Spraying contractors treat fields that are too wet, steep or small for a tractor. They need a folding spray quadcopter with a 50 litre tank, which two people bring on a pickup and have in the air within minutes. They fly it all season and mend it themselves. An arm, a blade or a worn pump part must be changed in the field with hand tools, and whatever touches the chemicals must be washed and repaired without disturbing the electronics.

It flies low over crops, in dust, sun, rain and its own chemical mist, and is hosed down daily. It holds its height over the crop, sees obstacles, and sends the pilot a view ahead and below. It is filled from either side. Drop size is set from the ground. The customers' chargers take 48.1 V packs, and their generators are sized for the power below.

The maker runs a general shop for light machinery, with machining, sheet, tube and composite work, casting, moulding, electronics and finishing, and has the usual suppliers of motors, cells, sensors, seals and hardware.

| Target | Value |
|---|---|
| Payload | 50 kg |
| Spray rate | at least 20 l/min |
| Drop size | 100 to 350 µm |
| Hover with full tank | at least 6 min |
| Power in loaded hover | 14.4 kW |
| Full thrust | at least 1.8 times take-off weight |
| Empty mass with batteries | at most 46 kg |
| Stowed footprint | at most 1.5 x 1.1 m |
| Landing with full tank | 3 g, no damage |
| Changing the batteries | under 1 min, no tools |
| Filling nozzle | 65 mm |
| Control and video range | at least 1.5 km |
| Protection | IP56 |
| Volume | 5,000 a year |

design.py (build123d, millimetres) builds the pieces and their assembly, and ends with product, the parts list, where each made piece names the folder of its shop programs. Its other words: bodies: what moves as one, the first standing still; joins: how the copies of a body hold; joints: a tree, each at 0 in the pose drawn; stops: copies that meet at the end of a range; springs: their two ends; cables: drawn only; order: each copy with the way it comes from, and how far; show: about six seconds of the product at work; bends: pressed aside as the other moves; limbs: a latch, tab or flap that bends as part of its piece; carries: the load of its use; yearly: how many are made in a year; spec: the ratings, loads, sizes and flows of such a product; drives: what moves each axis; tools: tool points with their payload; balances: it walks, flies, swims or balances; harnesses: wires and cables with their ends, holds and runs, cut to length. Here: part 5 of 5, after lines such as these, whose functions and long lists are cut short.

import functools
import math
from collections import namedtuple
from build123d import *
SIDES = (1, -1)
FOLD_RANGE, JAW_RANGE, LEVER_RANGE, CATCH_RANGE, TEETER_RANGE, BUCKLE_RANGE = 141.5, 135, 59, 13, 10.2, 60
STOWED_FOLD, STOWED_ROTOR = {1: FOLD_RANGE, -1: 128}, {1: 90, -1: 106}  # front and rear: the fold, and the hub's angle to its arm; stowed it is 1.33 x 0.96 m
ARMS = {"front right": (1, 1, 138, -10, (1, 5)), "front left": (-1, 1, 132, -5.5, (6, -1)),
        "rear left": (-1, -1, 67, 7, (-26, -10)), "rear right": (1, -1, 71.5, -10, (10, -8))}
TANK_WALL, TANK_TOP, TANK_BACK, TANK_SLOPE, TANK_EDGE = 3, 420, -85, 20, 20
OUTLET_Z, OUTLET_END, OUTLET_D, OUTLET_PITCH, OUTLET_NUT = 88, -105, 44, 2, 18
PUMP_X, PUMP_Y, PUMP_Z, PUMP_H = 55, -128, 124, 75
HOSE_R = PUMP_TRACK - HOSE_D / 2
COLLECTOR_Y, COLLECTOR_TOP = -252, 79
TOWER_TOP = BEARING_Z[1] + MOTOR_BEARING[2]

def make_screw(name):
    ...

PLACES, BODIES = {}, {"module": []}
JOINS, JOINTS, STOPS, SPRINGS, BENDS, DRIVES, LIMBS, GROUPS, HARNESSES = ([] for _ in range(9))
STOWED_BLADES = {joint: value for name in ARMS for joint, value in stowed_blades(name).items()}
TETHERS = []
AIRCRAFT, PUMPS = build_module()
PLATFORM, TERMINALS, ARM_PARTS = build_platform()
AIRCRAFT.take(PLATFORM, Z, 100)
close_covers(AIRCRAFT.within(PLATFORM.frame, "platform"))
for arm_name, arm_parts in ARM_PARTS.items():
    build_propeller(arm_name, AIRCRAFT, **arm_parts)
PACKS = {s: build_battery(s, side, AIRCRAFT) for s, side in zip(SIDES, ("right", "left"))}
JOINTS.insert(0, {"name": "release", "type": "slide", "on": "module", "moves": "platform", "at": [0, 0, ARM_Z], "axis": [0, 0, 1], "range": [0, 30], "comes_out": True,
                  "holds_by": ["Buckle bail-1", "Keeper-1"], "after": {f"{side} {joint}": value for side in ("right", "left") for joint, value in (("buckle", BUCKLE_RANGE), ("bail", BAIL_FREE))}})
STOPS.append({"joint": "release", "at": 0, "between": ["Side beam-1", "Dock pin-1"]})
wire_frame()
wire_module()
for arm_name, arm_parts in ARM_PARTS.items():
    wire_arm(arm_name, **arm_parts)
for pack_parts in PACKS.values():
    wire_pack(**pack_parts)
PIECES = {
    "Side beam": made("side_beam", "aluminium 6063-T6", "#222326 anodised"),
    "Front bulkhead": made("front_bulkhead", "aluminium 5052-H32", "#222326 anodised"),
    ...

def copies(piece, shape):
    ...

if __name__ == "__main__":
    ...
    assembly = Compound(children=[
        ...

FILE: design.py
        *copies("Button screw M8x16", make_screw("ISO7380 M8x16")),  # Button screw M8x16
        *copies("Tapping screw 2.2x4.5", make_screw("TAPPING 2.2x4.5")),  # Tapping screw 2.2x4.5
        *copies("Tapping screw 2.2x6.5", make_screw("TAPPING 2.2x6.5")),  # Tapping screw 2.2x6.5
        *copies("Tapping screw 2.9x9.5", make_screw("TAPPING 2.9x9.5")),  # Tapping screw 2.9x9.5
        *copies("Tapping screw 3.5x13", make_screw("TAPPING 3.5x13")),  # Tapping screw 3.5x13
        *copies("Tapping screw 4.2x13", make_screw("TAPPING 4.2x13")),  # Tapping screw 4.2x13
        *copies("Tapping screw 4.2x19", make_screw("TAPPING 4.2x19")),  # Tapping screw 4.2x19
        *copies("Tapping screw 4.2x32", make_screw("TAPPING 4.2x32")),  # Tapping screw 4.2x32
    ])


def each_arm(joint, value):
    return {f"{name} {joint}": value for name in ARMS}


SPRAYING = {"right pump": 720, "left pump": 720, "rear right atomizer": 2880, "rear left atomizer": 2880}
STRAIGHT_BLADES = {f"{name} blade {k + 1}": sx * sy * fold for name, (sx, sy, *_, folds) in ARMS.items() for k, fold in enumerate(folds)}

product = {
    "name": "Folding spray quadcopter",
    "yearly": 5000,
    "pieces": PIECES,
    "bodies": BODIES,
    "joins": JOINS,
    "joints": JOINTS,
    "stops": STOPS,
    "springs": SPRINGS,
    "bends": BENDS,
    "limbs": LIMBS,
    "drives": DRIVES,
    "tools": [{"on": "Tank-1", "at": [0, 30, 290], "payload_kg": 50}],
    "balances": True,
    "cables": TETHERS,
    "harnesses": HARNESSES,
    "order": [*GROUPS, *AIRCRAFT.steps],
    "show": [{"move": {**STOWED_BLADES, **each_arm("catch", CATCH_RANGE)}, "seconds": 0.6},
             {"move": each_arm("latch", LEVER_RANGE), "seconds": 0.2},
             {"move": each_arm("jaw", JAW_RANGE), "seconds": 0.2},
             {"move": {f"{name} fold": STOWED_FOLD[sy] for name, (_, sy, *_) in ARMS.items() if sy > 0}, "seconds": 0.7},
             {"move": {f"{name} fold": STOWED_FOLD[sy] for name, (_, sy, *_) in ARMS.items()}, "seconds": 0.7},
             {"move": {"rear right fold": 0, "rear left fold": 0}, "seconds": 0.6},
             {"move": each_arm("fold", 0), "seconds": 0.6},
             {"move": each_arm("jaw", 0), "seconds": 0.2},
             {"move": each_arm("latch", 0), "seconds": 0.2},
             {"move": {**STRAIGHT_BLADES, **each_arm("catch", 0)}, "seconds": 0.4},
             {"move": {**each_arm("rotor", 1440), **SPRAYING}, "seconds": 3, "steady": True}],
    "carries": [{"on": ["Tank-1"], "newtons": 490}],
    # Frame, nose, speed controllers and spray box are shut by gaskets and rubber lead seals, the packs by silicone, and all boards are varnished.
    "spec": {"grams": 46000, "volts": 48.1, "watts": 14400, "ip": 56,
             "loads": [{"on": "Motor base-4", "newtons": 540, "way": [0, 0, 1], "at": ARM_PARTS["rear right"]["tip"].at(0, 0, TOWER_TOP)}],  # full thrust; all arms are alike
             "flows": [{"of": "water", "bar": 0.05, "in": [0, TANK_BACK + 10, OUTLET_Z], "out": [s * (PUMP_X + HOSE_R), COLLECTOR_Y, PUMP_Z + COLLECTOR_TOP], "bore": 7} for s in SIDES]},
}
